# Folding GPS camera drone (quadcopter)

**Who it is for**
- Travellers and first-time pilots who want aerial video without carrying a hard case.
- Satellite positioning helps the drone hold its place for a beginner.

**Flight and picture**
- 20 minutes of hover on one charge, at 7.4 V and 23 W.
- Full thrust at least twice the weight.
- A 1080p view that tilts in flight from 25° above level to straight down.
- A second, fixed 720p view of the ground.
- The pilot can tell nose from tail at dusk.

**Size and mass**
- Folded, with the rotors stowed: fits a pouch of 180 x 160 x 65 mm.
- Ready to fly: 165 g is the aim, and 250 g (the US registration limit for leisure flying) is never exceeded.

**Loads and use**
- The frame carries 1.4 N of lift at each rotor.
- It opens and folds by hand, and full motor power must not fold it.
- The battery pack changes without tools and cannot go in upside down.
- The pack charges within 5 hours from a phone charger with a micro-USB B plug (6.85 x 1.8 mm).
- The owner can replace a broken blade with a screwdriver.
- Dry weather, 0 to 35 °C, landing on firm, level ground.

**Volume, cost and maker**
- 60,000 a year.
- Factory cost aim: 45 US dollars with the pack, without the remote control.
- The maker is a plastics moulder with an assembly line.
- It does not mould polycarbonate thinner than 1 mm.
- Moulds should open straight; every side core needs a reason.

## Design

**What 20 minutes at 23 W asks of the rotors**

My mass budget is 48 g of body mouldings, 18 g of boards and screws, 57 g of battery, 40 g of arms with stators, 20 g of bells with blades and 6 g of camera pod. That is 189 g, so each rotor hovers at 0.46 N.

A rotor 131 mm across needs an ideal 1.7 W for that (T^1.5/√(2ρA)), or 7 W for four. With a rotor efficiency of 0.55 and 0.65 for motor and driver, that becomes 20 W. About 3 W of electronics brings it to 23 W. Rotors of 100 mm would fold more easily but need about 29 W.

Two 1,100 mAh cells in series hold 8.1 Wh. That gives 21 minutes at 23 W, but only 17 at 29 W, so the large rotors stay.

Each rotor sits directly on a bought 1503 outrunner of 2,000 rpm/V. Hover takes 7,000 rpm and 4.3 mN m. At 10,500 rpm thrust rises by (10.5/7)² = 2.25. The torque is then 9.7 mN m, or 2.0 A at 4.8 mN m/A, and the motor can take 3 A for short bursts.

**Getting 310 mm into a pouch**

Open, the discs span 310 x 315 mm, so the arms must fold. Hinges at the body's flank, 30 mm from the centre line, would need arms 66 mm long. With 125 mm between front and rear hinges, two such arms on one side run into each other.

I therefore carry the hinges out on fixed stubs, at x ±51 and y ±62.5 mm. The arms shrink to 48.5 mm from hinge to motor. Folded through 130°, the motor axes on one side stand 28 mm apart. The motor pods are 21.6 mm across, which leaves a 6.5 mm gap.

A rigid two-blade rotor laid along its folded arm would still reach the next rotor's hub. Each blade therefore swings on its own pivot, and spin pulls it straight.

**A hinge that its own motor tries to fold**

The anticlockwise rotors sit on arms that fold clockwise, and the other pair is the mirror image. The motor's reaction, up to 13 mN m, thus always pushes toward folding. A friction hinge would loosen with wear, so I use a detent.

A sprung acetal pin in the arm, 6.5 mm from the hinge, carries a 35° ridge. At either end of the fold it stands halfway up a ramp under the deck and presses the arm on against its stop. The spring gives 9.72 N/mm x 1.9 mm = 18.5 N. With a friction angle of 9°, the holding torque is 18.5 x tan 26° x 6.5 = 59 N mm, or about 0.05 N m after friction in the guide. That is almost four times the reaction. Letting go takes 23.3 x tan 44° x 6.5 = 146 N mm, or 3 N at the motor, which is easy by hand.

Lift of 1.4 N at 48.5 mm bends the hinge by 68 N mm. The 5 mm post is part of the lower shell, and the deck is screwed to its top, so both ends are held. If one hollow section took the whole moment (10.3 mm³), it would see 6.6 MPa from lift alone; ABS yields at about 40 MPa.

**Blades within the moulder's limit**

The blades taper to 0.4 mm at the trailing edge, which rules out polycarbonate here. PA6 fills such a section but is softer when damp. A shoulder screw seats on the bell and leaves the blade 0.2 mm of end play, so one screw changes a blade. The front tips pass about 3 mm above the corners of the head, and the roof falls away there for that reason.

**A body built round the pack**

The pack is the heaviest item and must come out without tools. A hatch underneath would need a door and its own latch. Sliding the pack in from the tail lets the body guide it.

It has 0.3 mm of play a side, narrowing to 0.12 before the contacts meet. A barb on a moulded tongue catches 0.9 mm deep in the deck. A step along one edge of the lid passes a key at the entrance, and an inverted pack is stopped there. Tray and lid are flame-retardant ABS, welded by ultrasound.

**The camera under the nose**

A servo in the body would need a linkage, with play at each joint. I put the 2 g servo inside the pod, beside the camera, and screw its horn to the belly cover. A 6 g pod with its centre at most 10 mm off the axis needs 0.6 mN m, and the servo gives 7 continuously. Its range is 30° up to 90° down. The legs under the motors keep the pod about 3 mm clear of flat ground at its lowest point. The 720p camera looks through the belly cover, which also carries the bought video board.

**Current, wires and compass**

The pack feeds the main board through a 15 A fuse, a blade plug and three 22 AWG leads a pole. Hover draws 23/7.4 = 3.1 A.

Three motor wires and two light wires run round each hinge post in a row, with slack for folding. The receiver's plug has five ways and the video board's socket four, so the 3.3 V receiver cannot reach 5 V. The compass sits on a tongue at the tail of the board, 86 mm from the supply socket. The satellite receiver lies face up under a plastic hatch. Lights are green in front and red behind.

**Plastics for 60,000 a year**

At this volume every shell is injection moulded, mostly in ABS with walls of 1.0 to 1.1 mm. The cost aim decides two things. The arm cover is symmetrical, so one mould serves all four arms, although the arms need two hands. And the mouldings divide so that moulds open straight. Only the belly cover has a side core, for the horn's screw.

**Order of assembly, and service**

1. Motor, wires, pin and spring go into each arm, and the cover closes it over the light.
2. Pod and video board go into the belly cover, which is screwed to the open lower shell.
3. The arms drop on their posts, open and greased. The deck and four pivot screws follow.
4. The main board goes on and its plugs go in. The top shell is closed by six screws from below.
5. The pack slides in, and the blades go on last.

Changing an arm means lifting the deck. I accept that in exchange for a hinge held at both ends.

**Check against the brief**

The larger cells called for below are not in the model yet, nor the case and bay to hold them, nor the automatic landing, nor the stronger stop for the folded arm.

- *20 minutes at 7.4 V and 23 W:* missed, at 18 minutes. The sum gives 21 minutes with the cells run flat. A drone with an empty pack falls on whoever is below, so the main board must land it by itself when 3 minutes' charge is left: 2 to come down from 120 m at 1 m/s, and 1 to spare. To hover for 20 minutes before that takes larger cells. The latch's ribs leave only about 1 mm free above the present cells, so case and bay have to be sized with the larger ones, and with the weight, hover power and charging time they add.
- *Twice the weight:* to be tested; 2.25 by calculation at 189 g, and less with larger cells.
- *Tilt:* met, 30° up to 90° down, though near the upper end the edge of the head may show at the top of the 120° picture. If it does at 25°, the head's front edge must be cut back. *1080p and 720p views:* met by the bought cameras.
- *Nose and tail at dusk:* the two light colours tell them apart; how far off is to be tested.
- *Holding its place:* receiver and compass are fitted; to be proved in flight.
- *Folded size:* met, about 161 x 139 x 55 mm with the blades laid back. Nothing holds them there but the pouch.
- *165 g:* missed, at about 189 g before the cells grow. I see no cheap way to shed 24 g, so will the buyer accept a heavier drone that stays under 250 g? *250 g:* met, with 61 g to spare. Larger cells and their case may take about 24 g of it before the calculated thrust falls below twice the weight (189 x 2.25 / 2 = 213 g).
- *1.4 N a rotor:* to be tested. Lift alone puts the post at 6.6 MPa; the detent spring's lasting 18.5 N comes on top, so post, deck, stubs and arms need a load test together.
- *Folding by hand, and not under power:* met by calculation, except that the folded arm's stop may begin to yield locally at about 10 N at the motor, which a hand can exceed, so its 1 mm wall must be thickened or ribbed.
- *Pack change and keying:* met: the latch opens by finger, and the key overlaps an inverted pack by 1.5 mm. How many changes the tongue survives needs a cycling test.
- *Charging:* 8.1 Wh / (5 V x 0.55 A x 0.8) = 3.7 hours with the present cells and longer with larger ones, to be tested. The charging socket is in the pack's nose, so the pack must come out to charge. The socket's 6.9 x 1.85 mm opening takes the 6.85 x 1.8 mm plug. The charger's pin order and setting resistors need checking against its data sheet before release.
- *Blade change:* met, one screw.
- *Dry use to 35 °C:* to be tested. The vents are open, and the main board may reach about 75 °C in hover. Near 0 °C the cells give less, so flight time and landing reserve must be measured there too.
- *Firm, level ground:* met at rest, with 3 mm under the pod, which does not suit long grass. Landing at 1 m/s bends the arms; if the pod touches in a drop test, the legs must grow.
- *45 dollars:* not costed; parts and moulds must be priced before release. The shared cover, straight moulds, ABS and direct drive serve it.
- *Moulding limits:* met, with a side core in one mould. The camera window, 0.5 mm thick, is cut from sheet. The moulded polycarbonate is thinnest in the flange of the light lens, at 1.0 mm. At 10.1 x 2.7 mm the lens pocket leaves 1.02 mm at its corners; 0.05 mm more all round would leave 0.97 mm, which is too thin for the moulder.
- *Cutting the supply:* the power button only switches the electronics; pulling the pack is the only full isolation.

design.py (build123d, millimetres) builds the pieces and their assembly, and ends with product, the parts list, where each made piece names the folder of its shop programs. Its other words: bodies: what moves as one, the first standing still; joins: how the copies of a body hold; joints: a tree, each at 0 in the pose drawn; after: joints that move first; holds_by: the pair that keeps a setting, or hand, or load; stops: copies that meet at the end of a range; followers: pushed along until they touch; springs: their two ends; cables: drawn only; order: each copy with the way it comes from, and how far; show: about six seconds of the product at work; comes_out: pulls right out; limbs: a latch, tab or flap that bends as part of its piece; yearly: how many are made in a year; spec: the ratings, loads, sizes and flows of such a product; turn: leaves its place by turning; drives: what moves each axis; tools: tool points with their payload; balances: it walks, flies, swims or balances. Part 1 of 3:

FILE: design.py
"""Folding GPS camera quadcopter: four brushless rotors on folding arms, a tilting camera and a slide-in pack.

The nose points to -y; left and right are the pilot's, so left is +x. The mouldings of the body are drawn where they stand.
An arm is drawn along +x from its hinge. Seen from above, hand B's rotor turns anticlockwise and its arm folds clockwise;
hand A is its mirror image.
"""

import math
from functools import cache

from build123d import *


# Mouldings
WALL = 1.0
DRAFT = 1.5
PIN_DRAFT = 0.6  # on posts, ribs and cores
PLAY = 0.2

# Heights above the floor
CHIN_Z = 9  # underside of the belly cover
BELLY_Z = 16  # underside of the lower shell
STUB_Z = 20.5  # underside of the stubs
ARM_LOW = 23.5
ARM_SEAM = 28
HEAD_Z = 27.5  # underside of the head
SEAM_Z = 34  # between lower shell and deck
ARM_TOP = SEAM_Z - PLAY
DECK_Z, DECK_WALL = 37, 1.1

# Outlines of the left half from nose to tail: x, y and corner radius
NOSE_Y, REAR_Y = -86.8, 57.3
HEAD = [(0, NOSE_Y, 200), (21.1, -86.2, 1.5), (30.1, -75, 3), (31.8, -69, 6), (34, -45, 150), (34.7, -25.3, 1.5)]
HULL = [*HEAD, (25.4, -16.4, 7), (23.6, 22, 300), (22.4, 49.5, 5), (18.9, 55.5, 2), (17.7, 60.2, 1.5), (0, 61.6, 100)]
HULL_DRAFT = 4
SPINE = [(0, -92), (17.6, -92), (19.9, -50, 200), (20.3, -9, 40), (13.4, 35, 40), (11.4, 44.3, 4.5), (0, 44.9, 60)]
SPINE_Z, SPINE_DRAFT = 50, 15  # the height at which that outline holds
KEEL = [(0, -80.5), (25.2, -80.5), (25.2, -17), (23.6, 22), (23.6, REAR_Y), (0, REAR_Y)]
KEEL_EDGE, HEAD_EDGE = 3.5, 2.5  # chamfers underneath
SHOULDER = [(0, 45), (32, 45), (32, REAR_Y), (0, REAR_Y)]
SHOULDER_SEAM = (27.7, 45, 1, 30, 0.5)  # x, y, width, length, depth

# Roof of the top shell. Spine: y, height, fall at x = 20, depth of the scoops. Flanks: y, foot of the spine (x, z), fall over 16
CROWN = [(-88, 43.5, 2.2, 0.9), (-71, 48.8, 2.6, 0.8), (-54, 52.4, 3, 0.3), (-37, 54.4, 3.2, 0), (-20, 55, 3.3, 0),
         (-3, 54.7, 3.3, 0), (14, 53.8, 3.3, 0), (31, 52.3, 3.3, 0), (48, 50.2, 3.3, 0)]
FLANK = [(-88, 19, 40.4, 7), (-71, 19, 45.1, 8), (-54, 19, 48.4, 8.5), (-37, 19, 50.2, 9), (-20, 19, 50.7, 9.5),
         (-3, 17.7, 50.9, 10), (14, 15.3, 50.7, 10), (31, 12.7, 49.7, 9.5), (48, 9.5, 46.8, 8), (65, 7, 39, 2.5)]

# Hatch, the receiver's well under it, and the power button
HATCH_W, HATCH_FRONT, HATCH_REAR, HATCH_Z = 23, -33.1, -8, 52
HATCH_GAP, EAR_R, HATCH_SCREW_Y, HATCH_SCREW_Z = 0.2, 3, -7.7, 53.3
TONGUE_W, TONGUE_L, TONGUE_T = 6, 1.6, 1.2
WELL, WELL_Y, WELL_Z = 18.5, -21, 46
BUTTON_D, BUTTON_Y, BUTTON_TOP = 7.8, 18, 53.4
COLLAR_Z, BUTTON_WALL, BUTTON_PLAY, STEM_D = 50.8, 1.2, 0.5, 2
FLANGE_Z = COLLAR_Z - BUTTON_PLAY

# Stubs and arms
PIVOT_X, PIVOT_Y = 51, 62.5
ARM_ANGLE = 37.5  # from the cross axis
ARM_L, ARM_R, ARM_EDGE = 48.5, 7.8, 1
FOLD = 130
STUB_R, STUB_L, STUB_FLARE, STUB_EDGE = 9.2, 48, 3, 1.2
UNDER_EDGE = 0.7  # chamfer under arms and stubs
FORK_OPEN, FORK_SHUT = 18.8, 1  # how far behind the hinge the two flanks of a fork end
LUG_Y, LUG_L, BUFFER_X, BUFFER_L = 9, 5.6, 12.5, 9  # the stops of the open and of the folded arm
POST_D, POST_SPIGOT, THRUST_D = 5, 0.5, 8
PIVOT_SCREW_Z = 35.5
# The detent: a hollow pin with a ridge on its nose, which a spring presses against a ramp under the deck
DETENT_R, DETENT_RISE, DETENT_ANGLE, DETENT_SPARE = 6.5, 0.5, 35, 0.5  # spare: how much further it can rise to take up play and wear
DETENT_D, DETENT_Z, NOSE_L, NOSE_W, NOSE_FLAT, NOSE_PLAY = 5.6, 25.8, 2.8, 2.6, 0.6, 0.15
DETENT_TOP, DETENT_SHOULDER = SEAM_Z + DETENT_RISE, ARM_TOP - WALL - DETENT_SPARE
SPRING_D, SPRING_WIRE, SPRING_FREE, SPRING_COILS = 3.4, 0.6, 8.6, 6
POD_R, POD_TOP, CUP_R = 10.8, 38, 9.3
SEAT_Z, SEAT_T = 32.5, 1.3  # the motor's seat
MARK_X, MARK_PITCH, PAD_X = 17, 4, 33  # raised bars and type pad on the arm
WIRE_Y, SLEEVE_X, SLEEVE_Z = 4.5, 15, 30.4  # the wires stand in a row
SLEEVE_L, SLEEVE_W, SLEEVE_H, SLEEVE_WALL, SLEEVE_BITE = 7, 1.6, 4.6, 0.35, 0.15
COVER_WALL = 1.1
SPRING_Z = ARM_LOW + COVER_WALL
SPRING_L = DETENT_SHOULDER - WALL - SPRING_Z
LEAD_WINDOW_W, CUP_VENT_D, CUP_VENT_R = 7.6, 3, 6.3  # in the floor of the motor's cup
COVER_VENT, COVER_VENT_PITCH = (3.4, 1.1), (6, 9.4)  # beside the light
LEG_X, LEG_TOP, LEG_FOOT = 51.5, (8, 8.4), (5, 6.6)
LIGHT_X, LENS_L, LENS_W, LIGHT_L, LIGHT_W, LIGHT_T, LIGHT_PEG = 26, 13, 4.8, 16.4, 7, 0.8, 6.4
LIGHT_Z = ARM_LOW + COVER_WALL + WALL
LIGHT_PADS = [(4, 0), (3.5, 2.2)]  # on the back of the light board, seen from above
COVER_SCREWS = [(14, 0), (ARM_L + 1, 8.1), (ARM_L + 1, -8.1)]
COVER_SCREW_Z = 26.8

# Motor 1503 and blades
BELL_D, MOTOR_H, BELL_T, SHAFT_D = 17.6, 9.5, 1.7, 1.5
MOUNT_R, BASE_T, TUBE_D, TUBE_H = 4.5, 1.9, 5.2, 7.2
STATOR_D, STACK_Z, STACK, SLOTS, POLES = 15, 3.6, 3, 9, 12
BEARING_D, BEARING_W = 4, 2
MOTOR_SCREW_HEAD, MOTOR_SCREW_HEAD_H = 4.2, 0.8
BLADE_PIVOT, HUB_D, HUB_H, SHOULDER_D, END_PLAY = 5.1, 5.4, 3, 2.5, 0.2
# Blade sections: radius from the pivot, leading edge (y, z), trailing edge (y, z), thickness, thickness at the edges.
BLADE = [(1.5, 1.8, 1.5, -1.8, 1.5, 2.5, 2), (4.5, 3, 2.1, -2.7, 1.2, 2.1, 1.1), (8.5, 4.8, 3.5, -4.4, 0.8, 1.6, 0.5),
         (14, 5.8, 4.6, -6.3, 0.6, 1.4, 0.4), (21, 6.1, 5, -7.5, 0.6, 1.3, 0.4), (29, 6.1, 4.8, -7.9, 0.9, 1.2, 0.4),
         (37, 5.8, 4.5, -7.4, 1.4, 1.2, 0.4), (45, 5.2, 4.1, -6.4, 1.9, 1.1, 0.4), (53, 4.1, 3.8, -4.8, 2.4, 1, 0.4),
         (61, 2.7, 3.6, -2.7, 2.8, 0.8, 0.4)]
BLADE_L, TIP_R, CAMBER = 60.5, 2, 0.04

# The four corners: side, end, the angle of the blade screws on the bell, and each blade's swing from radial
CORNERS = {"front left": (1, -1, 62, (121, 36)), "front right": (-1, -1, 111, (51, 50)),
           "rear left": (1, 1, 159, (-10.5, -50)), "rear right": (-1, 1, 153, (21, 7))}

# Tapping screws: pilot, clearance hole, counterbore and boss
SMALL_PILOT, SMALL_HOLE, SMALL_BORE, SMALL_BOSS = 1.1, 1.6, 3.1, 3.2  # 1.4
LARGE_PILOT, LARGE_HOLE, LARGE_BORE, LARGE_BOSS = 1.3, 1.9, 3.6, 3.6  # 1.7
SHELL_SCREWS = [(28, -62, 40.6), (28.3, -27.5, 44.6), (19.8, 46, 40.6)]  # x, y, top of the pilot
SHELL_SCREW_Z, SPIGOT = 31.8, 0.8
BELLY_SCREWS, BELLY_SCREW_Z = [(18, -52), (18, -24)], 14.5
BELLY_PEG, BELLY_PEG_D, BELLY_PEG_PLAY = (19.1, -57.8), 1.6, 0.1  # two pegs keep the halves of the camera's seats in line

# Main board
BOARD_W, BOARD_FRONT, BOARD_REAR, BOARD_T, BOARD_Z = 30, -40.5, 40, 0.8, 39.7
BOARD_TOP = BOARD_Z + BOARD_T
BOARD_HEAD_W, BOARD_HEAD_Y = 37, -32.5  # its front end is wider, for three sockets in a row
COMPASS_X, COMPASS_Y, COMPASS_W, COMPASS_END = -8, 50, 6, 53.5  # a tongue carries the compass away from the motors' current
BOARD_SCREWS = [(12, -27), (12, 37)]
MOTOR_SOCKET_X, MOTOR_SOCKET_Y, MOTOR_PITCH = 11, {-1: -15, 1: 24}, 1.5
LIGHT_SOCKET_X, LIGHT_SOCKET_STEP, SIGNAL_PITCH = 11.7, 8.3, 1  # step: from the motor's socket toward the middle
SUPPLY_SOCKET_Y, SUPPLY_PITCH = BOARD_FRONT + 4.6, 2
SIGNAL_SOCKET_Y, GPS_SOCKET_X, VIDEO_SOCKET_X = BOARD_FRONT + 3.5, 13.6, -13.1
GPS_LEAD_X = GPS_SOCKET_X - SIGNAL_PITCH / 2  # the receiver's four cores take ways 1 to 4 of five
RISER_X, RISER_W, RISER_L, RISER_SHIFT = 18.6, 3.2, 14, 3.4  # where an arm's plugs and wires come up through the deck
SWITCH_W, SWITCH_H, SWITCH_TRAVEL = 6, 4.3, 0.25

# Camera pod and belly cover
TILT_Y, TILT_UP, TILT_DOWN = -71, 30, 90
CAM_W, CAM_R, CAM_FRONT, CAM_FACE, CAM_WALL = 28.4, 9.2, 12.2, 6, 1.1
TRUNNION_D, TRUNNION_BORE, TRUNNION_L = 7, 4.8, 2.2
BAY_W, BAY_Y = 29.2, -61
CAM_SCREWS, CAM_SCREW_Z = [(-7, 5.7), (7, 5.7)], -1.3
WINDOW_W, WINDOW_H, WINDOW_T, WINDOW_R = 23, 5.8, 0.5, 1.5
EYE_X, EYE, EYE_Y, EYE_HOLE = -8.2, 8, -7.8, 5.2  # the camera: its place, its side, the front of its body, the hole for its field of view
SERVO_L, SERVO_T, SERVO_H, SERVO_TOP = 13.5, 6.2, 15.4, 12.6
HORN_X, HORN_W, HORN_T, HORN_R, HORN_ANGLE = 18, 3, 1.2, 8.5, -25  # its screw's radius, and how it points back and down
BELLY_REAR, BELLY_EDGE = -17, 2
VIDEO_W, VIDEO_L, VIDEO_Y, VIDEO_Z, VIDEO_T, VIDEO_H = 28, 26, -45, 13.6, 0.8, 1.4
VIDEO_SCREWS, VIDEO_LEAD_X = [(11, -35), (-11, -35)], -10
DOWN_EYE_Y = -25

# Battery but for its latch tab
PACK_W, PACK_FRONT, PACK_REAR, PACK_LOW, PACK_TOP = 31, -28, 61, 17.5, 35.5
PACK_SEAM, PACK_PLAY, TRAY_WALL, WELD_RIDGE = (PACK_LOW + PACK_TOP) / 2, 0.3, 1.1, 0.3
NOSE_FIT, NOSE_FIT_Y = 0.12, (-17, -9)  # the bay narrows to this play before the blades meet their socket
RAIL_Z, FENCE_Z, FENCE_L, FLOOR_RAIL_X = 21, 32.6, 19, 10  # the bay's side walls rise to fences beside the arms' wires
KEY_X, KEY_Z = 12.2, SEAM_Z - PACK_PLAY  # a step along the lid's left edge passes a key under the deck
LEDGE_W, LEDGE_Y, LEDGE_T, LEDGE_H, NOTCH_R = 18, 58.5, 1.4, 2, 8  # for a finger under the pack's end
CELL_W, CELL_L, CELL_T, CELL_Y = 28, 60, 6.6, 22
CELL_FRONT, CELL_REAR = CELL_Y - CELL_L / 2, CELL_Y + CELL_L / 2
LATCH_W, LATCH_T, LATCH_ROOT, LATCH_END, LATCH_ANGLE = 15.4, 1.8, 43, 63.8, 6
LATCH_RIB_Z, LATCH_RIB_L = 32.9, 8  # ribs under the lid hold the tongue's root
BARB_Y, BARB_H, BARB_PLAY = 56, 1.3, 0.4
PACK_BOARD_W, PACK_BOARD_L, PACK_BOARD_T = 27, 18.5, 1.0  # it reaches to the cells, and so keeps their tabs apart
PACK_BOARD_Z = PACK_LOW + TRAY_WALL + CELL_T - PACK_BOARD_T / 2  # between the tabs of the two cells
PACK_BOARD_Y = PACK_FRONT + TRAY_WALL + PLAY + PACK_BOARD_L / 2
PACK_BOARD_TOP = PACK_BOARD_Z + PACK_BOARD_T
PACK_PEGS = [(11.3, -12.2), (-11.3, -12.2)]
CONTACT_X, CONTACT_W, CONTACT_H, CONTACT_PITCH, USB_X = 7.5, 10, 4.4, 4, -6.5
USB_Y = PACK_FRONT + 3.9
CONTACT_Z = PACK_BOARD_TOP + CONTACT_H / 2
BULKHEAD_Y, BULKHEAD_W, PACK_STOP_X, PACK_STOP_Z = PACK_FRONT - 1.8, 15.2, 11.5, 21.5
POLES_X = [CONTACT_X + way * CONTACT_PITCH / 2 for way in (1, -1)]  # plus, minus
LAMP_X, LAMP_W = 0, 1.4  # the window of the charging light
SENSOR_D, SENSOR_Y, SENSOR_PADS = 1.2, 0, [(-12.2, -15.4), (-12.2, -17.2)]  # the thermistor lies in the groove between the cells
PACK_DOWELS, TAB_X, TAB_Y = [(11.3, 56.5), (-11.3, 56.5)], 6, -12


# Shapes that the pieces are built from

def slope(angle):
    return math.tan(math.radians(angle))


def whole(half):
    """An outline from its left half."""
    return [*half, *[(-c[0], *c[1:]) for c in reversed(half) if c[0]]]


def pairs(places):
    return [(side * p[0], *p[1:]) for p in places for side in (1, -1)]


def oblong(x0, x1, y0, y1, radius=None):
    return [(x, y, radius) if radius else (x, y) for x, y in ((x0, y0), (x1, y0), (x1, y1), (x0, y1))]


def patch(x, y, width, length, radius=None):
    return oblong(x - width / 2, x + width / 2, y - length / 2, y + length / 2, radius)


def outline(corners, z=0, inset=0):
    """A closed line at height z, anticlockwise through the corners, moved inward by inset."""
    bends = []
    for before, here, after in zip(corners[-1:] + corners[:-1], corners, corners[1:] + corners[:1]):
        point = Vector(*here[:2], z)
        come, go = (point - Vector(*before[:2], z)).normalized(), (Vector(*after[:2], z) - point).normalized()
        turn = math.atan2(come.cross(go).Z, come.dot(go))
        if abs(turn) < 1e-6:
            continue
        inward = Vector(0, 0, 1).cross(come + go).normalized()
        point += inward * inset / math.cos(turn / 2)
        radius = max(here[2] - math.copysign(1, turn) * inset, 0.3) if len(here) > 2 else 0
        run, rise = radius * math.tan(abs(turn) / 2), radius / math.cos(turn / 2) - radius
        bends.append((point - come * run, point + inward * math.copysign(rise, turn), point + go * run))
    edges = []
    for bend, following in zip(bends, bends[1:] + bends[:1]):
        if (bend[0] - bend[2]).length > 1e-6:
            edges.append(Edge.make_three_point_arc(*bend))
        if (bend[2] - following[0]).length > 1e-6:
            edges.append(Edge.make_line(bend[2], following[0]))
    return Wire(edges)


def tiers(corners, *levels):
    """A solid through that outline at each (z, inset)."""
    return Solid.make_loft([outline(corners, z, inset) for z, inset in sorted(levels)], ruled=True)


def rib(corners, foot, tip, draft=PIN_DRAFT, inset=0):
    """The outline at foot, narrowing toward tip; a negative draft widens it."""
    return tiers(corners, (foot, inset), (tip, inset + abs(tip - foot) * slope(draft)))


def pin(at, d, foot, tip, draft=PIN_DRAFT):
    """A round post or core of diameter d at foot, narrowing toward tip."""
    height, plane = abs(tip - foot), Plane((*at[:2], foot), x_dir=(1, 0, 0), z_dir=(0, 0, tip - foot))
    if not draft:
        return Solid.make_cylinder(d / 2, height, plane)
    return Solid.make_cone(d / 2, d / 2 - height * slope(draft), height, plane)


def rod(d, start, end):
    way = Vector(end) - Vector(start)
    return Solid.make_cylinder(d / 2, way.length, Plane(start, z_dir=way))


def brick(x0, x1, y0, y1, z0, z1):
    return Solid.make_box(abs(x1 - x0), abs(y1 - y0), abs(z1 - z0), Plane((min(x0, x1), min(y0, y1), min(z0, z1))))


def dish(corners, rim, floor, edge, wall=0, draft=DRAFT):
    """A drafted tray from rim to floor with a chamfered edge. With wall: the room in it, which runs out past the rim."""
    way, lean = math.copysign(1, rim - floor), slope(draft)
    past, knee = (0.4 + wall) * bool(wall), edge + wall * slope(22.5) if edge else wall
    side = wall + (abs(rim - floor) - knee) * lean
    levels = [(rim + way * past, wall - past * lean), (floor + way * knee, side)]
    return tiers(corners, *levels, *[(floor + way * wall, side + knee - wall)] * bool(edge))


def fused(*solids):
    return solids[0].fuse(*solids[1:])


def sides(*solids):
    return [*solids, *[s.mirror(Plane.YZ) for s in solids]]


def hinge_place(side, end):
    return Pos(side * PIVOT_X, end * PIVOT_Y) * Rot(Z=end * (90 - side * (90 - ARM_ANGLE)))


def at_hinges(*solids):
    """Features of hand B, at all four hinges."""
    return [hinge_place(side, end) * (s if side == end else s.mirror(Plane.XZ)) for side, end, *_ in CORNERS.values() for s in solids]


def polar(radius, angle):
    return radius * math.cos(math.radians(angle)), radius * math.sin(math.radians(angle))


def cam(profile, inner, outer):
    """A face cam about a hinge: the profile (y, z) holds at the detent's radius, and runs along radial lines."""
    return Solid.make_loft([Wire.make_polygon([(x, y * x / DETENT_R, z) for y, z in profile]) for x in (inner, outer)], ruled=True)


def detent_flank(z):
    """Half the width of the detent's ridge at that height."""
    return NOSE_FLAT / 2 + (DETENT_TOP - z) / slope(DETENT_ANGLE)


def pack_bay(foot, top):
    """The room in which the battery slides."""
    wide, narrow = PACK_W / 2 + PACK_PLAY, PACK_W / 2 + NOSE_FIT
    plan = whole([(0, PACK_FRONT - 1), (narrow, PACK_FRONT - 1), (narrow, NOSE_FIT_Y[0]), (wide, NOSE_FIT_Y[1]), (wide, REAR_Y + 9), (0, REAR_Y + 9)])
    return tiers(plan, *[(z, (PACK_SEAM - z) * slope(PIN_DRAFT)) for z in (foot, top)])


def riser_y(end):
    return MOTOR_SOCKET_Y[end] - end * RISER_SHIFT


STUB = [(STUB_R, -STUB_R * slope(45 - STUB_FLARE / 2), STUB_R), (STUB_R, STUB_R, STUB_R), (-STUB_L, STUB_R),
        (-STUB_L, -STUB_R / math.cos(math.radians(STUB_FLARE)) - STUB_L * slope(STUB_FLARE))]


# Top shell, hatch and button

@cache
def crown(lower=0):
    """All that lies under the top of the spine."""
    with BuildPart() as roof:
        for y, top, fall, scoop in CROWN:
            half = [(x, top - lower - fall * (x / 20) ** 2 - scoop * share) for x, share in ((7, 0.25), (14, 1), (20, 0), (27, 0))]
            with BuildSketch(Plane.XZ.offset(-y)):
                with BuildLine():
                    arc = Spline(*[(-x, z) for x, z in reversed(half)], (0, top - lower), *half)
                    Polyline(arc @ 1, (half[-1][0], STUB_Z), (-half[-1][0], STUB_Z), arc @ 0)
                make_face()
        loft()
    return roof.part


@cache
def flanks(lower=0):
    """All that lies under the sloping flanks."""
    with BuildPart() as roof:
        for y, foot, top, fall in FLANK:
            run = [(foot + 16 * t, top - lower - fall * t * (0.85 + 0.15 * t)) for t in (0, 0.6, 1.25)]
            with BuildSketch(Plane.XZ.offset(-y)):
                with BuildLine():
                    Line((-foot, top - lower), run[0])
                    Spline(*run)
                    Polyline(run[-1], (run[-1][0], STUB_Z), (-run[-1][0], STUB_Z), (-run[-1][0], run[-1][1]))
                    Spline(*[(-x, z) for x, z in reversed(run)])
                make_face()
        loft()
    return roof.part


@cache
def top_skin(wall=0):
    """The top shell's body; with wall, the room under it."""
    lean, past = slope(SPINE_DRAFT), 2 * wall
    with BuildPart() as spine:
        add(tiers(whole(SPINE), (SEAM_Z, wall + (SEAM_Z - SPINE_Z) * lean), (SPINE_Z + 6, wall + 6 * lean)))
        add(crown(wall * 1.03), mode=Mode.INTERSECT)
    with BuildPart() as skin:
        add(flanks(wall * 1.14))
        add(spine.part)
        add(rib(whole(HULL), DECK_Z - past, SPINE_Z + 6, HULL_DRAFT, wall - past * slope(HULL_DRAFT)), mode=Mode.INTERSECT)
    return skin.part


def hatch_plan(grow, foot, tip):
    """The hatch's outline with its ear, grown all round."""
    plate = rib(oblong(-HATCH_W / 2, HATCH_W / 2, HATCH_FRONT, HATCH_REAR, 1), foot, tip, 0, -grow)
    return fused(plate, pin((0, HATCH_SCREW_Y), 2 * (EAR_R + grow), foot, tip, 0))


def top_openings():
    """The hatch's recess, the receiver's well, the pilot of the hatch screw and the button's hole."""
    return [hatch_plan(HATCH_GAP, HATCH_Z, SPINE_Z + 7), rib(patch(0, WELL_Y, WELL, WELL, 0.5), WELL_Z, HATCH_Z + 1, -DRAFT),
            pin((0, HATCH_SCREW_Y), SMALL_PILOT, HATCH_Z + 1, HATCH_SCREW_Z - 5.7, 0),
            pin((0, BUTTON_Y), BUTTON_D + 3 * PLAY, COLLAR_Z, SPINE_Z + 7, -DRAFT)]


def tongue_gap():
    """Room for the hatch's tongue; the receiver's lead leaves the well here too."""
    gap = oblong(-TONGUE_W / 2 - 0.4, TONGUE_W / 2 + 0.4, HATCH_FRONT - TONGUE_L - 1, WELL_Y - WELL / 2 + 0.5)
    return rib(gap, HATCH_Z + TONGUE_T + PLAY, DECK_Z, -DRAFT)


@cache
def top_fittings():
    """What hangs under the top shell: the well, the button's collar and the screw bosses."""
    with BuildPart() as fittings:
        add(rib(patch(0, WELL_Y, WELL + 2 * WALL, WELL + 2 * WALL, 1.5), WELL_Z - WALL, HATCH_Z, -DRAFT))
        add(hatch_plan(HATCH_GAP + WALL, HATCH_Z - WALL, SPINE_Z + 7))
        add(rib(patch(0, HATCH_SCREW_Y - 2.3, SMALL_BOSS, SMALL_BOSS + 4.6, SMALL_BOSS / 2), HATCH_SCREW_Z - 6.7, HATCH_Z, -DRAFT))
        add(pin((0, BUTTON_Y), BUTTON_D + 3 * PLAY + 2 * WALL, COLLAR_Z, SPINE_Z + 7, -DRAFT))
        add([pin(at, LARGE_BOSS, DECK_Z - SPIGOT, SPINE_Z + 3, -PIN_DRAFT) for at in pairs(SHELL_SCREWS)])
        add(sides(*[rib(oblong(x + 1.2, x + 8, y - WALL / 2, y + WALL / 2), DECK_Z + 1.2, SPINE_Z, -PIN_DRAFT) for x, y, _ in SHELL_SCREWS[1:]]))
    return fittings.part


@cache
def make_top_shell():
    with BuildPart() as inside:
        add(top_fittings())
        add(top_skin(WALL * 0.7), mode=Mode.INTERSECT)
    with BuildPart() as shell:
        add(top_skin())
        add(top_skin(WALL), mode=Mode.SUBTRACT)
        add(inside.part)
        add([*top_openings(), tongue_gap()], mode=Mode.SUBTRACT)
        add([pin((x, y), LARGE_PILOT, DECK_Z - SPIGOT, top, 0) for x, y, top in pairs(SHELL_SCREWS)], mode=Mode.SUBTRACT)
    return shell.part


def hatch_bore():
    return pin((0, HATCH_SCREW_Y), SMALL_BORE, HATCH_SCREW_Z, SPINE_Z + 7, 0)


def hatch_room(wall=WALL):
    with BuildPart() as room:
        add(rib(oblong(-HATCH_W / 2, HATCH_W / 2, HATCH_FRONT, HATCH_REAR, 1), HATCH_Z - 1, SPINE_Z + 7, 0, wall))
        add(crown(wall), mode=Mode.INTERSECT)
        add(pin((0, HATCH_SCREW_Y), 2 * (EAR_R - WALL + wall) - 0.6, HATCH_Z - 2, SPINE_Z + 7, 0), mode=Mode.SUBTRACT)
    return room.part


@cache
def make_hatch():
    with BuildPart() as hatch:
        add(hatch_plan(0, HATCH_Z, SPINE_Z + 7))
        add(crown(), mode=Mode.INTERSECT)
        add(hatch_room(), mode=Mode.SUBTRACT)
        with BuildSketch(Plane.XY.offset(HATCH_Z)):  # tongue
            with Locations((0, HATCH_FRONT - TONGUE_L / 2)):
                Rectangle(TONGUE_W, TONGUE_L)
        extrude(amount=TONGUE_T)
        chamfer(hatch.edges().filter_by(Axis.X).group_by(Axis.Y)[0].sort_by(Axis.Z)[-1], 0.3)
        add([hatch_bore(), pin((0, HATCH_SCREW_Y), SMALL_HOLE, HATCH_Z, HATCH_SCREW_Z, 0)], mode=Mode.SUBTRACT)
    return hatch.part


@cache
def make_button():
    """A hollow cap whose stem stands on the switch. Its flange has play under the collar, so that closing the shell cannot press it."""
    r, flange, tip = BUTTON_D / 2, FLANGE_Z - BUTTON_WALL, BOARD_TOP + SWITCH_H
    with BuildPart() as button:
        with BuildSketch(Plane.XZ):
            with BuildLine():
                Polyline((0, tip), (STEM_D / 2, tip), (STEM_D / 2 + 0.1, BUTTON_TOP - 1.4), (r - 1.3, BUTTON_TOP - 1.4), (r - BUTTON_WALL, flange),
                         (r + 1.2, flange), (r + 1.2, FLANGE_Z), (r, FLANGE_Z), (r - 0.05, BUTTON_TOP - 0.3), (r - 0.4, BUTTON_TOP),
                         (r - 0.9, BUTTON_TOP), (r - 1.4, BUTTON_TOP - 0.2), (0, BUTTON_TOP - 0.2), close=True)
            make_face()
        revolve(axis=Axis.Z)
    return button.part


# Deck: the roof of the battery bay and the upper halves of the four forks

@cache
def deck_skin(wall=0):
    return fused(dish(whole(HULL), SEAM_Z, DECK_Z, 0, wall), dish(whole(SHOULDER), SEAM_Z, DECK_Z, STUB_EDGE, wall),
                 *at_hinges(dish(STUB, SEAM_Z, DECK_Z, STUB_EDGE, wall)))


def deck_bores():
    """Counterbores from above, for the pivot screws and for the top shell's bosses."""
    return [*at_hinges(pin((0, 0), LARGE_BORE - 0.1, PIVOT_SCREW_Z, DECK_Z + 1, 0)),
            *[pin(at, LARGE_BOSS + PLAY, DECK_Z - SPIGOT, DECK_Z + 1, 0) for at in pairs(SHELL_SCREWS)]]


def deck_pilots():
    return [pin(at, SMALL_PILOT, BOARD_Z, DECK_Z - DECK_WALL, 0) for at in pairs(BOARD_SCREWS)]


def pack_gate():
    """The battery's way through the lower shell's tail."""
    return pack_bay(BELLY_Z + WALL + PLAY, DECK_Z - DECK_WALL) & brick(-PACK_W, PACK_W, REAR_Y - 7, REAR_Y + 8, BELLY_Z, DECK_Z)


def deck_gate():
    """Its way through the deck's skirt. What is left of the skirt on the left stops a pack that is upside down."""
    return brick(-PACK_W / 2 - PACK_PLAY - 0.1, KEY_X + PACK_PLAY, REAR_Y - 7, REAR_Y + 9, SEAM_Z - 1, DECK_Z - DECK_WALL)


def detent_ramps():
    """At both ends of the fold the pin stands halfway up a ramp, which presses the arm on against its stop."""
    low, high = SEAM_Z - DETENT_RISE, DETENT_TOP + DETENT_SPARE
    notch = cam([(-detent_flank(low) - 0.01, low), (DETENT_R / 2, low), (DETENT_R / 2, high), (-detent_flank(high) - 0.01, high)], DETENT_R - 2.4, STUB_R)
    return [notch & pin((0, 0), 2 * (STUB_R - WALL), low, high, 0), Rot(Z=-FOLD) * notch.mirror(Plane.XZ)]


@cache
def make_deck():
    under = DECK_Z - DECK_WALL
    with BuildPart() as lip:  # locates the top shell
        add(rib(whole(HULL), DECK_Z, DECK_Z + 0.7, 0, WALL + PLAY))
        add(rib(whole(HULL), DECK_Z, DECK_Z + 0.7, 0, 2 * WALL + PLAY), mode=Mode.SUBTRACT)
        add(brick(-40, 40, BOARD_REAR, REAR_Y + 9, DECK_Z, BOARD_Z), mode=Mode.SUBTRACT)
    with BuildPart() as land:  # the half on which a hinge's detent runs, and the post's seat
        add(rib(oblong(-STUB_R - 0.4, STUB_R, -STUB_R, STUB_R, STUB_R), SEAM_Z, under + 0.1, 0, 0.6))
        split(bisect_by=Plane((0, 0, 0), z_dir=(*polar(1, -FOLD / 2), 0)))
        add(pin((0, 0), 2 * DETENT_R - NOSE_L - 0.5, SEAM_Z, under + 0.1, 0), mode=Mode.SUBTRACT)
        add(pin((0, 0), POST_D + 2 * DECK_WALL, SEAM_Z, under + 0.1, 0))
    with BuildPart() as deck:
        add(deck_skin())
        add(deck_skin(DECK_WALL), mode=Mode.SUBTRACT)
        add([lip.part, *at_hinges(land.part)])
        seat = fused(pin((0, 0), POST_D, SEAM_Z, SEAM_Z + POST_SPIGOT, 0), pin((0, 0), POST_D + 0.6, SEAM_Z, SEAM_Z + 0.3, 45))
        add(at_hinges(*detent_ramps(), seat, pin((0, 0), LARGE_HOLE, SEAM_Z, DECK_Z, 0)), mode=Mode.SUBTRACT)
        # screw bosses, board posts, a prop under the board's switch and a finger on the battery plug
        add([pin(at, LARGE_BORE + 2 * WALL, SEAM_Z, under, 0) for at in pairs(SHELL_SCREWS)])
        add([pin(at, SMALL_BOSS, BOARD_Z, DECK_Z, -DRAFT) for at in pairs(BOARD_SCREWS)])
        add(rib(patch(0, BUTTON_Y + 2, 1.2, 3), BOARD_Z, DECK_Z, -PIN_DRAFT))
        add(rib(patch(CONTACT_X, BULKHEAD_Y, 5, WALL), CONTACT_Z + CONTACT_H / 2 + WALL, under, -PIN_DRAFT))
        add([*deck_bores(), *deck_pilots(), *[pin(at, LARGE_HOLE, SEAM_Z, DECK_Z, 0) for at in pairs(SHELL_SCREWS)]], mode=Mode.SUBTRACT)
        add(brick(KEY_X + PACK_PLAY, KEY_X + PACK_PLAY + DECK_WALL, REAR_Y - 6, REAR_Y + 2.6, SEAM_Z, under))  # backs the battery's key
        add(deck_gate(), mode=Mode.SUBTRACT)
        with BuildSketch(Plane.XY.offset(under)):  # windows for air, wires and the latch
            add(Face(outline(whole([(0, -82.5), (18, -82.5, 2), (25, -74, 2), (24, -64, 2), (0, -64)]))))
            add(Face(outline(whole([(0, -60), (23, -60, 2), (28, -53, 3), (28, -33, 3), (0, -33)]))))
            with Locations((0, -5)):
                RectangleRounded(22, 38, 5)
            with Locations((0, 34)):
                RectangleRounded(17, 18, 5)
            with Locations(*pairs([(RISER_X, riser_y(end)) for end in (-1, 1)])):
                RectangleRounded(RISER_W, RISER_L, 1.2)
            with Locations((0, BARB_Y + BARB_PLAY - 3)):
                Rectangle(LATCH_W - 4, 6)
        extrude(amount=DECK_WALL, mode=Mode.SUBTRACT)
        x, y, width, length, depth = SHOULDER_SEAM
        add(sides(brick(x - width / 2 - WALL, x + width / 2 + WALL, y - 11.5, y + 11.5, under - depth, under)))
        add(sides(brick(x - width / 2, x + width / 2, y - length / 2, y + length / 2, DECK_Z - depth, DECK_Z)), mode=Mode.SUBTRACT)
    return deck.part


# Lower shell: the battery bay, the camera's cheeks and the lower halves of the forks

def camera_bay(grow=0):
    bay = oblong(-BAY_W / 2, BAY_W / 2, NOSE_Y - 5, BAY_Y)
    return rib(bay, BELLY_Z - 1, HEAD_Z + grow, 1, -grow - slope(1))


@cache
def lower_skin(wall=0):
    chin = whole([*HEAD, (21, -12.2), (0, -12.2)])
    with BuildPart() as keel:
        add(dish(whole(KEEL), SEAM_Z, BELLY_Z, KEEL_EDGE, wall))
        add(camera_bay(wall), mode=Mode.SUBTRACT)
    return fused(keel.part, dish(chin, SEAM_Z, HEAD_Z, HEAD_EDGE, wall), dish(whole(SHOULDER), SEAM_Z, STUB_Z, UNDER_EDGE, wall),
                 *at_hinges(dish(STUB, SEAM_Z, STUB_Z, UNDER_EDGE, wall)))


def fork_gaps():
    """Where the arms swing. An arm lies on the rim that is left, and on the ring round its post."""
    gap = [(-FORK_OPEN, -15), (15, -15), (15, 15), (-FORK_SHUT, 15), (-FORK_SHUT, -5), (-FORK_OPEN, -5)]
    return at_hinges(rib(gap, ARM_LOW, SEAM_Z + 1, -PIN_DRAFT))


def trunnion_seats():
    return sides(rod(TRUNNION_D + PLAY, (BAY_W / 2 - 1, TILT_Y, BELLY_Z), (BAY_W / 2 + 5.5, TILT_Y, BELLY_Z)))


def lower_bores():
    """All that is cored from below: counterbores, pilots and the hollows of the hinge posts."""
    return [*[pin(at, LARGE_BORE, SHELL_SCREW_Z, BELLY_Z - 1, -PIN_DRAFT) for at in pairs(SHELL_SCREWS)],
            *[pin(at, SMALL_PILOT, BELLY_Z - 1, BELLY_SCREW_Z + 5.7, 0) for at in pairs(BELLY_SCREWS)],
            *at_hinges(pin((0, 0), THRUST_D - 2 * WALL, STUB_Z - 1, ARM_LOW - WALL, DRAFT), pin((0, 0), POST_D - 2 * WALL, STUB_Z, PIVOT_SCREW_Z - 7.8))]


@cache
def make_lower_shell():
    floor, post_top = BELLY_Z + WALL, SEAM_Z + POST_SPIGOT
    with BuildPart() as walls:  # guide the pack from the tail to its plug, and keep the arms' wires out of its way
        wide, narrow = PACK_W / 2 + PACK_PLAY + WALL, PACK_W / 2 + NOSE_FIT + WALL
        plan = [(PACK_W / 2 - 1, PACK_FRONT + 2), (narrow, PACK_FRONT + 2), (narrow, NOSE_FIT_Y[0]), (wide, NOSE_FIT_Y[1]), (wide, REAR_Y), (PACK_W / 2 - 1, REAR_Y)]
        add(rib(plan, FENCE_Z, BELLY_Z, -PIN_DRAFT, -0.05))
        fences = [MOTOR_SOCKET_Y[end] + way * FENCE_L / 2 for end in (-1, 1) for way in (-1, 1)]
        for start, end in zip([PACK_FRONT - 5, *fences[1::2]], [*fences[::2], REAR_Y + 5]):
            add(rib(oblong(0, PACK_W, start, end), FENCE_Z, RAIL_Z, 4), mode=Mode.SUBTRACT)
        x, y, _ = SHELL_SCREWS[-1]
        add(rib(oblong(wide - WALL / 2, x, y - 1.8, y + 1.8), RAIL_Z, BELLY_Z, -PIN_DRAFT))  # a tie to the screw boss
        mirror(about=Plane.YZ)
        add(pack_bay(BELLY_Z - 1, SEAM_Z), mode=Mode.SUBTRACT)
    with BuildPart() as inside:
        add(walls.part)
        with BuildSketch(Plane.YZ.offset(FLOOR_RAIL_X)):  # rails under the pack, with a ramp at the tail
            Polygon((PACK_FRONT, BELLY_Z), (REAR_Y - 5, BELLY_Z), (REAR_Y - 5, floor), (REAR_Y - 9, PACK_LOW), (PACK_FRONT, PACK_LOW), align=None)
        mirror(extrude(amount=WALL), about=Plane.YZ)
        add([pin(at, LARGE_BORE + 2 * WALL - 0.1, SEAM_Z, BELLY_Z, -PIN_DRAFT) for at in pairs(SHELL_SCREWS)])
        add([pin(at, SMALL_BOSS, BELLY_SCREW_Z + 6.7, BELLY_Z, -DRAFT) for at in pairs(BELLY_SCREWS)])
        add(sides(rib(oblong(PACK_STOP_X, PACK_STOP_X + WALL, PACK_FRONT - 10, PACK_FRONT + 0.1), PACK_STOP_Z, BELLY_Z, -PIN_DRAFT)))  # stop the pack
        left, right, face, back = CONTACT_X + BULKHEAD_W / 2, CONTACT_X - BULKHEAD_W / 2, BULKHEAD_Y + WALL / 2, BULKHEAD_Y - WALL / 2
        channel = [(left, face), (right, face), (right, back - 4), (right + WALL, back - 4), (right + WALL, back), (left - WALL, back),
                   (left - WALL, back - 4), (left, back - 4)]
        add(rib(channel, CONTACT_Z + CONTACT_H / 2, BELLY_Z, -PIN_DRAFT))  # carries the battery plug
        add(rib(patch(CONTACT_X, BULKHEAD_Y, CONTACT_W + 0.1, 4), CONTACT_Z - CONTACT_H / 2, SEAM_Z, -PIN_DRAFT), mode=Mode.SUBTRACT)
        buffer = oblong(BUFFER_X, BUFFER_X + BUFFER_L, -ARM_R - WALL, -ARM_R)  # the folded arm lies against it
        add(at_hinges(Rot(Z=-FOLD) * rib(buffer, ARM_SEAM, STUB_Z, -DRAFT)))
        add(lower_skin(WALL * 0.7), mode=Mode.INTERSECT)
    with BuildPart() as post:
        add(pin((0, 0), THRUST_D, ARM_LOW, STUB_Z + WALL / 2, -DRAFT))
        add(pin((0, 0), POST_D, ARM_LOW, post_top))
        chamfer(post.edges().sort_by(Axis.Z)[-1], 0.3)
        add(pin((0, 0), LARGE_PILOT, post_top, PIVOT_SCREW_Z - 6.8, 0), mode=Mode.SUBTRACT)
    with BuildPart() as shell:
        add(lower_skin())
        add([lower_skin(WALL), *fork_gaps(), pack_gate()], mode=Mode.SUBTRACT)
        add([inside.part, *at_hinges(post.part)])
        add([*lower_bores(), *trunnion_seats()], mode=Mode.SUBTRACT)
        add([pin(at, LARGE_HOLE, SHELL_SCREW_Z, SEAM_Z, 0) for at in pairs(SHELL_SCREWS)], mode=Mode.SUBTRACT)
        with BuildSketch(Plane.XY.offset(BELLY_Z)):
            with Locations((0, 17)):  # air inlets under the pack
                for pitch, count in ((3.9, 5), (2 * FLOOR_RAIL_X + 6.6, 2)):
                    with GridLocations(pitch, 20, count, 3):
                        SlotOverall(18, 2.7, rotation=90)
            with Locations(*pairs([BELLY_PEG])):
                Circle((BELLY_PEG_D + BELLY_PEG_PLAY) / 2)
            with Locations((0, VIDEO_Y - 4)):  # the video board's leads come up here
                RectangleRounded(VIDEO_W + 1, VIDEO_L - 8, 2)
            with Locations((0, VIDEO_Y + 4)):
                RectangleRounded(2 * PACK_STOP_X - 2, 11, 2)
        extrude(amount=floor - BELLY_Z, mode=Mode.SUBTRACT)
        add(pin((0, REAR_Y), 2 * NOTCH_R, BELLY_Z, PACK_LOW, 0), mode=Mode.SUBTRACT)  # lets a finger reach the pack's ledge
    return shell.part


# Belly cover

def belly_plan():
    inset = KEEL_EDGE + (SEAM_Z - BELLY_Z - KEEL_EDGE) * slope(DRAFT)
    side, front = KEEL[1][0] - inset, KEEL[1][1] + inset
    return whole([(0, BAY_Y), (BAY_W / 2, BAY_Y), (BAY_W / 2, front), (side, front), (side, BELLY_REAR - 3), (side - 3, BELLY_REAR), (0, BELLY_REAR)])


@cache
def belly_skin(wall=0):
    front, fall = belly_plan()[2][1], BELLY_Z - CHIN_Z
    with BuildPart() as skin:
        add(dish(belly_plan(), BELLY_Z, CHIN_Z, BELLY_EDGE / 2, wall))
        with BuildSketch(Plane.YZ):  # the cheeks' noses
            with Locations((front + wall * math.sqrt(2), CHIN_Z)):
                Polygon((-2, -2), (fall / 2 + 2, -2), (-2, fall / 2 + 2), align=None)
        extrude(amount=BAY_W, both=True, mode=Mode.SUBTRACT)
    return skin.part


def belly_bores():
    return [pin(at, SMALL_BORE, BELLY_SCREW_Z, CHIN_Z - 1, -PIN_DRAFT) for at in pairs(BELLY_SCREWS)]


def belly_seats():
    return sides(rod(TRUNNION_D + PLAY, (BAY_W / 2 - 1, TILT_Y, BELLY_Z), (BAY_W / 2 + 2, TILT_Y, BELLY_Z)))


HORN_SCREW = [axis + step for axis, step in zip((TILT_Y, BELLY_Z), polar(HORN_R, HORN_ANGLE))]  # y, z


def horn_bore(out):
    """The pilot of the horn's screw, and the hole in the left cheek through which it is driven."""
    seat = HORN_X + HORN_T
    return fused(rod(SMALL_PILOT, (BAY_W / 2 - 0.5, *HORN_SCREW), (seat, *HORN_SCREW)), rod(SMALL_BORE, (seat, *HORN_SCREW), (out, *HORN_SCREW)))


@cache
def make_belly_cover():
    with BuildPart() as inside:
        add([pin(at, SMALL_BORE + 2 * WALL, BELLY_Z, CHIN_Z, -PIN_DRAFT) for at in pairs(BELLY_SCREWS)])
        add([pin(at, SMALL_BOSS, VIDEO_Z, CHIN_Z, -DRAFT) for at in VIDEO_SCREWS])
        add(sides(rib(patch(VIDEO_SCREWS[0][0], VIDEO_Y - VIDEO_L / 2 + 2, 4, WALL), VIDEO_Z, CHIN_Z, -DRAFT)))
        add(rib(patch(0, DOWN_EYE_Y, EYE + PLAY + 2 * WALL, EYE + PLAY + 2 * WALL, 1), VIDEO_Z - 1, CHIN_Z, 0))  # the belly camera's pocket
        add(rib(patch(0, DOWN_EYE_Y, EYE + PLAY, EYE + PLAY), VIDEO_Z, CHIN_Z, 0), mode=Mode.SUBTRACT)
        y, z = HORN_SCREW
        with BuildSketch(Plane.XZ.offset(-y)):  # the servo's horn is screwed to this boss
            Polygon((BAY_W / 2, CHIN_Z), (HORN_X, CHIN_Z), (HORN_X, z + 1.3), (HORN_X - 0.4, z + 1.7), (BAY_W / 2, z + 1.7), align=None)
        extrude(amount=SMALL_BOSS / 2, both=True)
        x, y = BELLY_PEG
        add(sides(rib(oblong(x - 1.1, x + 4, y - 1.1, y + 1.1, 1), BELLY_Z, CHIN_Z, -PIN_DRAFT)))
        add(belly_skin(WALL * 0.7), mode=Mode.INTERSECT)
    with BuildPart() as peg:
        add(pin(BELLY_PEG, BELLY_PEG_D, BELLY_Z, BELLY_Z + 1.6, 0))
        chamfer(peg.edges().sort_by(Axis.Z)[-1], 0.4)
    with BuildPart() as cover:
        add(belly_skin())
        add(belly_skin(WALL), mode=Mode.SUBTRACT)
        add([inside.part, *sides(peg.part)])
        add([*belly_bores(), *belly_seats(), horn_bore(BAY_W)], mode=Mode.SUBTRACT)
        add([pin(at, SMALL_HOLE, BELLY_SCREW_Z, BELLY_Z, 0) for at in pairs(BELLY_SCREWS)], mode=Mode.SUBTRACT)
        add([pin(at, SMALL_PILOT, VIDEO_Z, CHIN_Z + WALL - 0.1, 0) for at in VIDEO_SCREWS], mode=Mode.SUBTRACT)
        with BuildSketch(Plane.XY.offset(CHIN_Z)):
            with Locations((0, DOWN_EYE_Y)):
                Circle(EYE_HOLE / 2)
            with Locations((0, VIDEO_Y - 1)):  # vents under the video board
                with GridLocations(12, 3.2, 2, 5):
                    SlotOverall(9, 1.4)
            with Locations(*pairs([(10, DOWN_EYE_Y)])):
                with GridLocations(1, 3.2, 1, 3):
                    SlotOverall(6, 1.4)
        extrude(amount=WALL, mode=Mode.SUBTRACT)
    return cover.part


# Arms

BEAM = oblong(-ARM_R, ARM_L + ARM_R, -ARM_R, ARM_R, ARM_R)
POD = patch(ARM_L, 0, 2 * POD_R, 2 * POD_R, POD_R)
MOTOR_SCREWS = [polar(MOUNT_R, angle) for angle in (0, 120, 240)]


def motor_cup():
    return pin((ARM_L, 0), 2 * CUP_R, SEAT_Z, POD_TOP + 1, -DRAFT)


def detent_slot():
    """Guides the detent's nose; its shoulder cannot pass, so that the cover shuts pin and spring into the arm."""
    return rib(patch(DETENT_R, 0, NOSE_L + NOSE_PLAY, NOSE_W + NOSE_PLAY, 0.3), ARM_TOP - WALL - 0.1, ARM_TOP + 1, 0)


def lead_window():
    """The motor's leads pass from its cup into the arm, plug first."""
    return rib(oblong(ARM_L - POD_R - 2, ARM_L - 5.5, -LEAD_WINDOW_W / 2, LEAD_WINDOW_W / 2), ARM_TOP - WALL, ARM_SEAM, -DRAFT)


def wire_mouth():
    """The eye is open where the wires leave it, from the open to the folded position."""
    mouth = [(0, 0), *[polar(2 * ARM_R, angle) for angle in (138, 190, 240, 292)]]
    return rib(mouth, ARM_TOP - WALL, ARM_SEAM - 1, -DRAFT)


@cache
def arm_room(wall=WALL):
    with BuildPart() as room:
        add(dish(BEAM, ARM_SEAM, ARM_TOP, ARM_EDGE, wall))
        add(pin((ARM_L, 0), 2 * (CUP_R + wall), SEAT_Z - SEAT_T * wall, POD_TOP, 0), mode=Mode.SUBTRACT)
        add(dish(POD, ARM_SEAM, SEAT_Z - (SEAT_T - 1) * wall, 0, wall))
    return room.part

@cache
def make_arm_b():
    under, barrel = ARM_TOP - WALL, DETENT_Z - DETENT_RISE
    with BuildPart() as inside:
        add(pin((0, 0), POST_D + PLAY + 2 * WALL, ARM_LOW + COVER_WALL, under + 0.3, -PIN_DRAFT))
        add(pin((DETENT_R, 0), DETENT_D + PLAY + 2 * WALL, barrel, under + 0.3, -PIN_DRAFT))
        add(pin(COVER_SCREWS[0], SMALL_BOSS, ARM_SEAM, under + 0.3, -DRAFT))
        add([rib(patch(x, y * 1.05, SMALL_BOSS, SMALL_BOSS + 0.6, SMALL_BOSS / 2), ARM_SEAM, SEAT_Z - 1, -DRAFT) for x, y in COVER_SCREWS[1:]])
        add([pin((LIGHT_X + x, y), 1.6, LIGHT_Z + LIGHT_T, under + 0.3, -DRAFT) for x, y in ((-4, 0), (6, -2.3))])  # hold the light board down
        for way, reach in ((-1, 1.2), (1, 1.8)):  # two jaws bite into the wires' soft sleeve
            jaw = WIRE_Y + way * (SLEEVE_W / 2 - SLEEVE_BITE)
            add(rib(patch(SLEEVE_X + 2, jaw + way * reach / 2, 1.2, reach, 0.3), ARM_SEAM + 1, under + 0.1, 0))
    with BuildPart() as arm:
        add(dish(BEAM, ARM_SEAM, ARM_TOP, ARM_EDGE))
        add(dish(POD, ARM_SEAM, POD_TOP, 0.3))
        add([arm_room(), wire_mouth(), lead_window(), motor_cup()], mode=Mode.SUBTRACT)
        add(inside.part)
        inner, front = ARM_R - WALL + PLAY, LUG_L - FORK_SHUT  # the open arm's lug bears on the end of the fork's long flank
        lug = [(-FORK_SHUT, inner), (front, inner), (front, ARM_R - PLAY), (FORK_SHUT, LUG_Y), (-FORK_SHUT, LUG_Y)]
        add(rib(lug, ARM_SEAM, ARM_TOP - ARM_EDGE - PLAY))
        with BuildSketch(Plane.XY.offset(ARM_TOP)):
            with Locations(*[(MARK_X + k * MARK_PITCH, 0) for k in range(3)]):
                RectangleRounded(1.8, 4.6, 0.4, rotation=-15)
            with Locations((PAD_X, 0)):
                RectangleRounded(4.2, 5, 0.4)
        extrude(amount=0.25)
        add([pin((0, 0), POST_D + PLAY, ARM_LOW, ARM_TOP + 1), pin((DETENT_R, 0), DETENT_D + PLAY, barrel, under), detent_slot()], mode=Mode.SUBTRACT)
        add([pin(at, SMALL_PILOT, ARM_SEAM, under, 0) for at in COVER_SCREWS], mode=Mode.SUBTRACT)
        with BuildSketch(Plane.XY.offset(SEAT_Z)):  # the motor's mount: three M1.6 on a 9 mm circle
            with Locations((ARM_L, 0)):
                Circle(2)
                with Locations(*MOTOR_SCREWS):
                    Circle(0.9)
                with Locations(polar(CUP_VENT_R, 45), polar(CUP_VENT_R, -45)):  # the rotor's air passes through the motor into the arm
                    Circle(CUP_VENT_D / 2)
        extrude(amount=-SEAT_T, mode=Mode.SUBTRACT)
    return arm.part


@cache
def make_arm_a():
    with BuildPart() as arm:
        add(make_arm_b())
        mirror(about=Plane.XZ, mode=Mode.REPLACE)
    return arm.part


@cache
def cover_skin(wall=0):
    with BuildPart() as skin:
        add([dish(BEAM, ARM_SEAM, ARM_LOW, UNDER_EDGE, wall), dish(POD, ARM_SEAM, ARM_LOW, UNDER_EDGE, wall)])
    with BuildPart() as leg:
        for z, (length, width) in ((1.3 * wall, LEG_FOOT), (ARM_LOW + 1.3 * wall + 0.1, LEG_TOP)):
            with BuildSketch(Plane.XY.offset(z)):
                with Locations((LEG_X, 0)):
                    RectangleRounded(length - 2 * wall, width - 2 * wall, 2 - wall)
        loft()
        if not wall:
            chamfer(leg.edges().group_by(Axis.Z)[0], 0.5)
    return fused(skin.part, leg.part)


def cover_bores():
    return [pin(at, SMALL_BORE, COVER_SCREW_Z, ARM_LOW - 1, -PIN_DRAFT) for at in COVER_SCREWS]


@cache
def make_arm_cover():
    """Closes the arm from below and carries the leg and the light."""
    with BuildPart() as inside:
        add([pin(at, SMALL_BORE + 2 * WALL + PLAY, ARM_SEAM, ARM_LOW, -PIN_DRAFT) for at in COVER_SCREWS])
        add([rib(patch(LIGHT_X, way * ARM_R, 5, 4.3), ARM_SEAM, ARM_LOW, -PIN_DRAFT) for way in (1, -1)])
        add(cover_skin(WALL * 0.7), mode=Mode.INTERSECT)
        add(pin((DETENT_R, 0), SPRING_D - 2 * SPRING_WIRE - PLAY, SPRING_Z, SPRING_Z + 1.2, 15))  # centres the detent's spring
        add([rib(patch(LIGHT_X, way * (ARM_R - 1.65), 5, WALL), ARM_SEAM, ARM_SEAM + 0.7, 0) for way in (1, -1)])  # lips
    with BuildPart() as cover:
        add(cover_skin())
        add(cover_skin(COVER_WALL), mode=Mode.SUBTRACT)
        add(inside.part)
        add([*cover_bores(), *[pin(at, SMALL_HOLE, ARM_LOW, ARM_SEAM, 0) for at in COVER_SCREWS]], mode=Mode.SUBTRACT)
        with BuildSketch(Plane.XY.offset(ARM_LOW)):
            Circle(POST_D / 2 + PLAY)
            with Locations((LIGHT_X, 0)):
                SlotOverall(LENS_L + PLAY, LENS_W + PLAY)
                with GridLocations(*COVER_VENT_PITCH, 3, 2):
                    SlotOverall(*COVER_VENT)
        extrude(amount=COVER_WALL, mode=Mode.SUBTRACT)
    return cover.part


@cache
def make_light_lens():
    """Its flange lies on z = 0."""
    with BuildPart() as lens:
        with BuildSketch():
            RectangleRounded(LIGHT_L, LIGHT_W, 1.5)
        extrude(amount=WALL)
        with BuildSketch():
            SlotOverall(LENS_L, LENS_W)
        extrude(amount=-COVER_WALL - 0.2)
        chamfer(lens.edges().group_by(Axis.Z)[0], 0.3)
        with BuildSketch(Plane.XY.offset(WALL)):
            RectangleRounded(LENS_L - 2.9, LENS_W - 2.1, 0.75)
        extrude(amount=-WALL - 0.2, mode=Mode.SUBTRACT)
        with BuildSketch(Plane.XY.offset(WALL)):
            with Locations((LIGHT_PEG, 0), (-LIGHT_PEG, 0)):
                Circle(0.6)
        extrude(amount=LIGHT_T + 0.3)
    return lens.part


@cache
def make_light_board():
    with BuildPart() as board:
        with BuildSketch():
            RectangleRounded(LIGHT_L, LIGHT_W, 1)
            with Locations((LIGHT_PEG, 0), (-LIGHT_PEG, 0)):
                Circle(0.7, mode=Mode.SUBTRACT)
        extrude(amount=LIGHT_T)
    return board.part


@cache
def make_detent_pin():
    """Drawn where it stands in an arm. Greased, it lets go at about 0.15 N m."""
    low = DETENT_SHOULDER - WALL
    with BuildPart() as nose:
        add(cam([(-detent_flank(low), low), (detent_flank(low), low), (NOSE_FLAT / 2, DETENT_TOP), (-NOSE_FLAT / 2, DETENT_TOP)], DETENT_R - 2, DETENT_R + 2))
        add(rib(patch(DETENT_R, 0, NOSE_L, NOSE_W, 0.4), DETENT_SHOULDER - 0.1, DETENT_TOP + 1, 0), mode=Mode.INTERSECT)
    with BuildPart() as cup:
        add(pin((DETENT_R, 0), DETENT_D, DETENT_Z, DETENT_SHOULDER, 1))
        chamfer(cup.edges().sort_by(Axis.Z)[-1], 0.3)
        add(pin((DETENT_R, 0), SPRING_D + PLAY / 2, low, DETENT_Z, -PIN_DRAFT), mode=Mode.SUBTRACT)
        add(nose.part)
    return cup.part


@cache
def make_detent_spring():
    with BuildPart() as spring:
        with BuildSketch():
            Circle(SPRING_D / 2)
            Circle(SPRING_D / 2 - SPRING_WIRE, mode=Mode.SUBTRACT)
        extrude(amount=SPRING_L)
    return spring.part


# Blades

# Place along the chord and share of the full thickness: a round nose, and a taper to the trailing edge
CHORD_STEPS = [(0, 0), (0.03, 0.36), (0.12, 0.76), (0.3, 1), (0.55, 0.88), (0.8, 0.46), (1, 0)]


def blade_line(row, side):
    """Points (y, z) of a section's upper side (1), camber line (0) or underside (-1)."""
    _, lead_y, lead_z, trail_y, trail_z, thick, edge = row
    arch = CAMBER * (lead_y - trail_y)
    return [(lead_y + (trail_y - lead_y) * t, lead_z + (trail_z - lead_z) * t + 4 * arch * t * (1 - t) + side * (edge + (thick - edge) * share) / 2)
            for t, share in CHORD_STEPS]


@cache
def make_blade_b():
    with BuildPart() as blade:
        for row in BLADE:
            with BuildSketch(Plane.YZ.offset(row[0])):
                with BuildLine():
                    upper, lower = (Spline(*blade_line(row, side)) for side in (1, -1))
                    Line(upper @ 0, lower @ 0)
                    Line(upper @ 1, lower @ 1)
                make_face()
        loft()
        tip = BLADE[-1][1] + 0.3
        plan = [(-1, -12), (BLADE_L - 12, -12), (BLADE_L, -tip + 1, TIP_R), (BLADE_L, tip - 1, TIP_R), (BLADE_L - 12, 12), (-1, 12)]
        add(rib(plan, -1, 8, 0), mode=Mode.INTERSECT)
        with BuildSketch():
            Circle(HUB_D / 2)
        extrude(amount=HUB_H)
        with BuildSketch():
            Circle(SHOULDER_D / 2 + PLAY / 2)
        extrude(amount=HUB_H, mode=Mode.SUBTRACT)
    return blade.part


@cache
def make_blade_a():
    with BuildPart() as blade:
        add(make_blade_b())
        mirror(about=Plane.XZ, mode=Mode.REPLACE)
    return blade.part


# Camera pod, drawn about its tilt axis

@cache
def pod_skin(wall=0):
    front, x = -CAM_FRONT + WINDOW_T * wall / CAM_WALL, CAM_W / 2 - wall
    lower = [(front + 0.2, -CAM_FACE, 2.5), (-3.5, -CAM_R, CAM_R), (CAM_R, -CAM_R, CAM_R)]
    profile = [(front, 0), *lower, *[(y, -z, r) for y, z, r in reversed(lower)]]
    edge = 1.2 - 0.6 * wall
    with BuildPart() as skin:
        add(Plane.YZ * tiers(profile, (-x - 0.1, wall + edge), (edge - x - 0.1, wall), (x + 0.1 - edge, wall), (x + 0.1, wall + edge)))
        add(tiers(patch(0, 0, 2 * x, 40), *[(z, abs(z) * slope(1)) for z in (-10, 0, 10)]), mode=Mode.INTERSECT)
    return skin.part
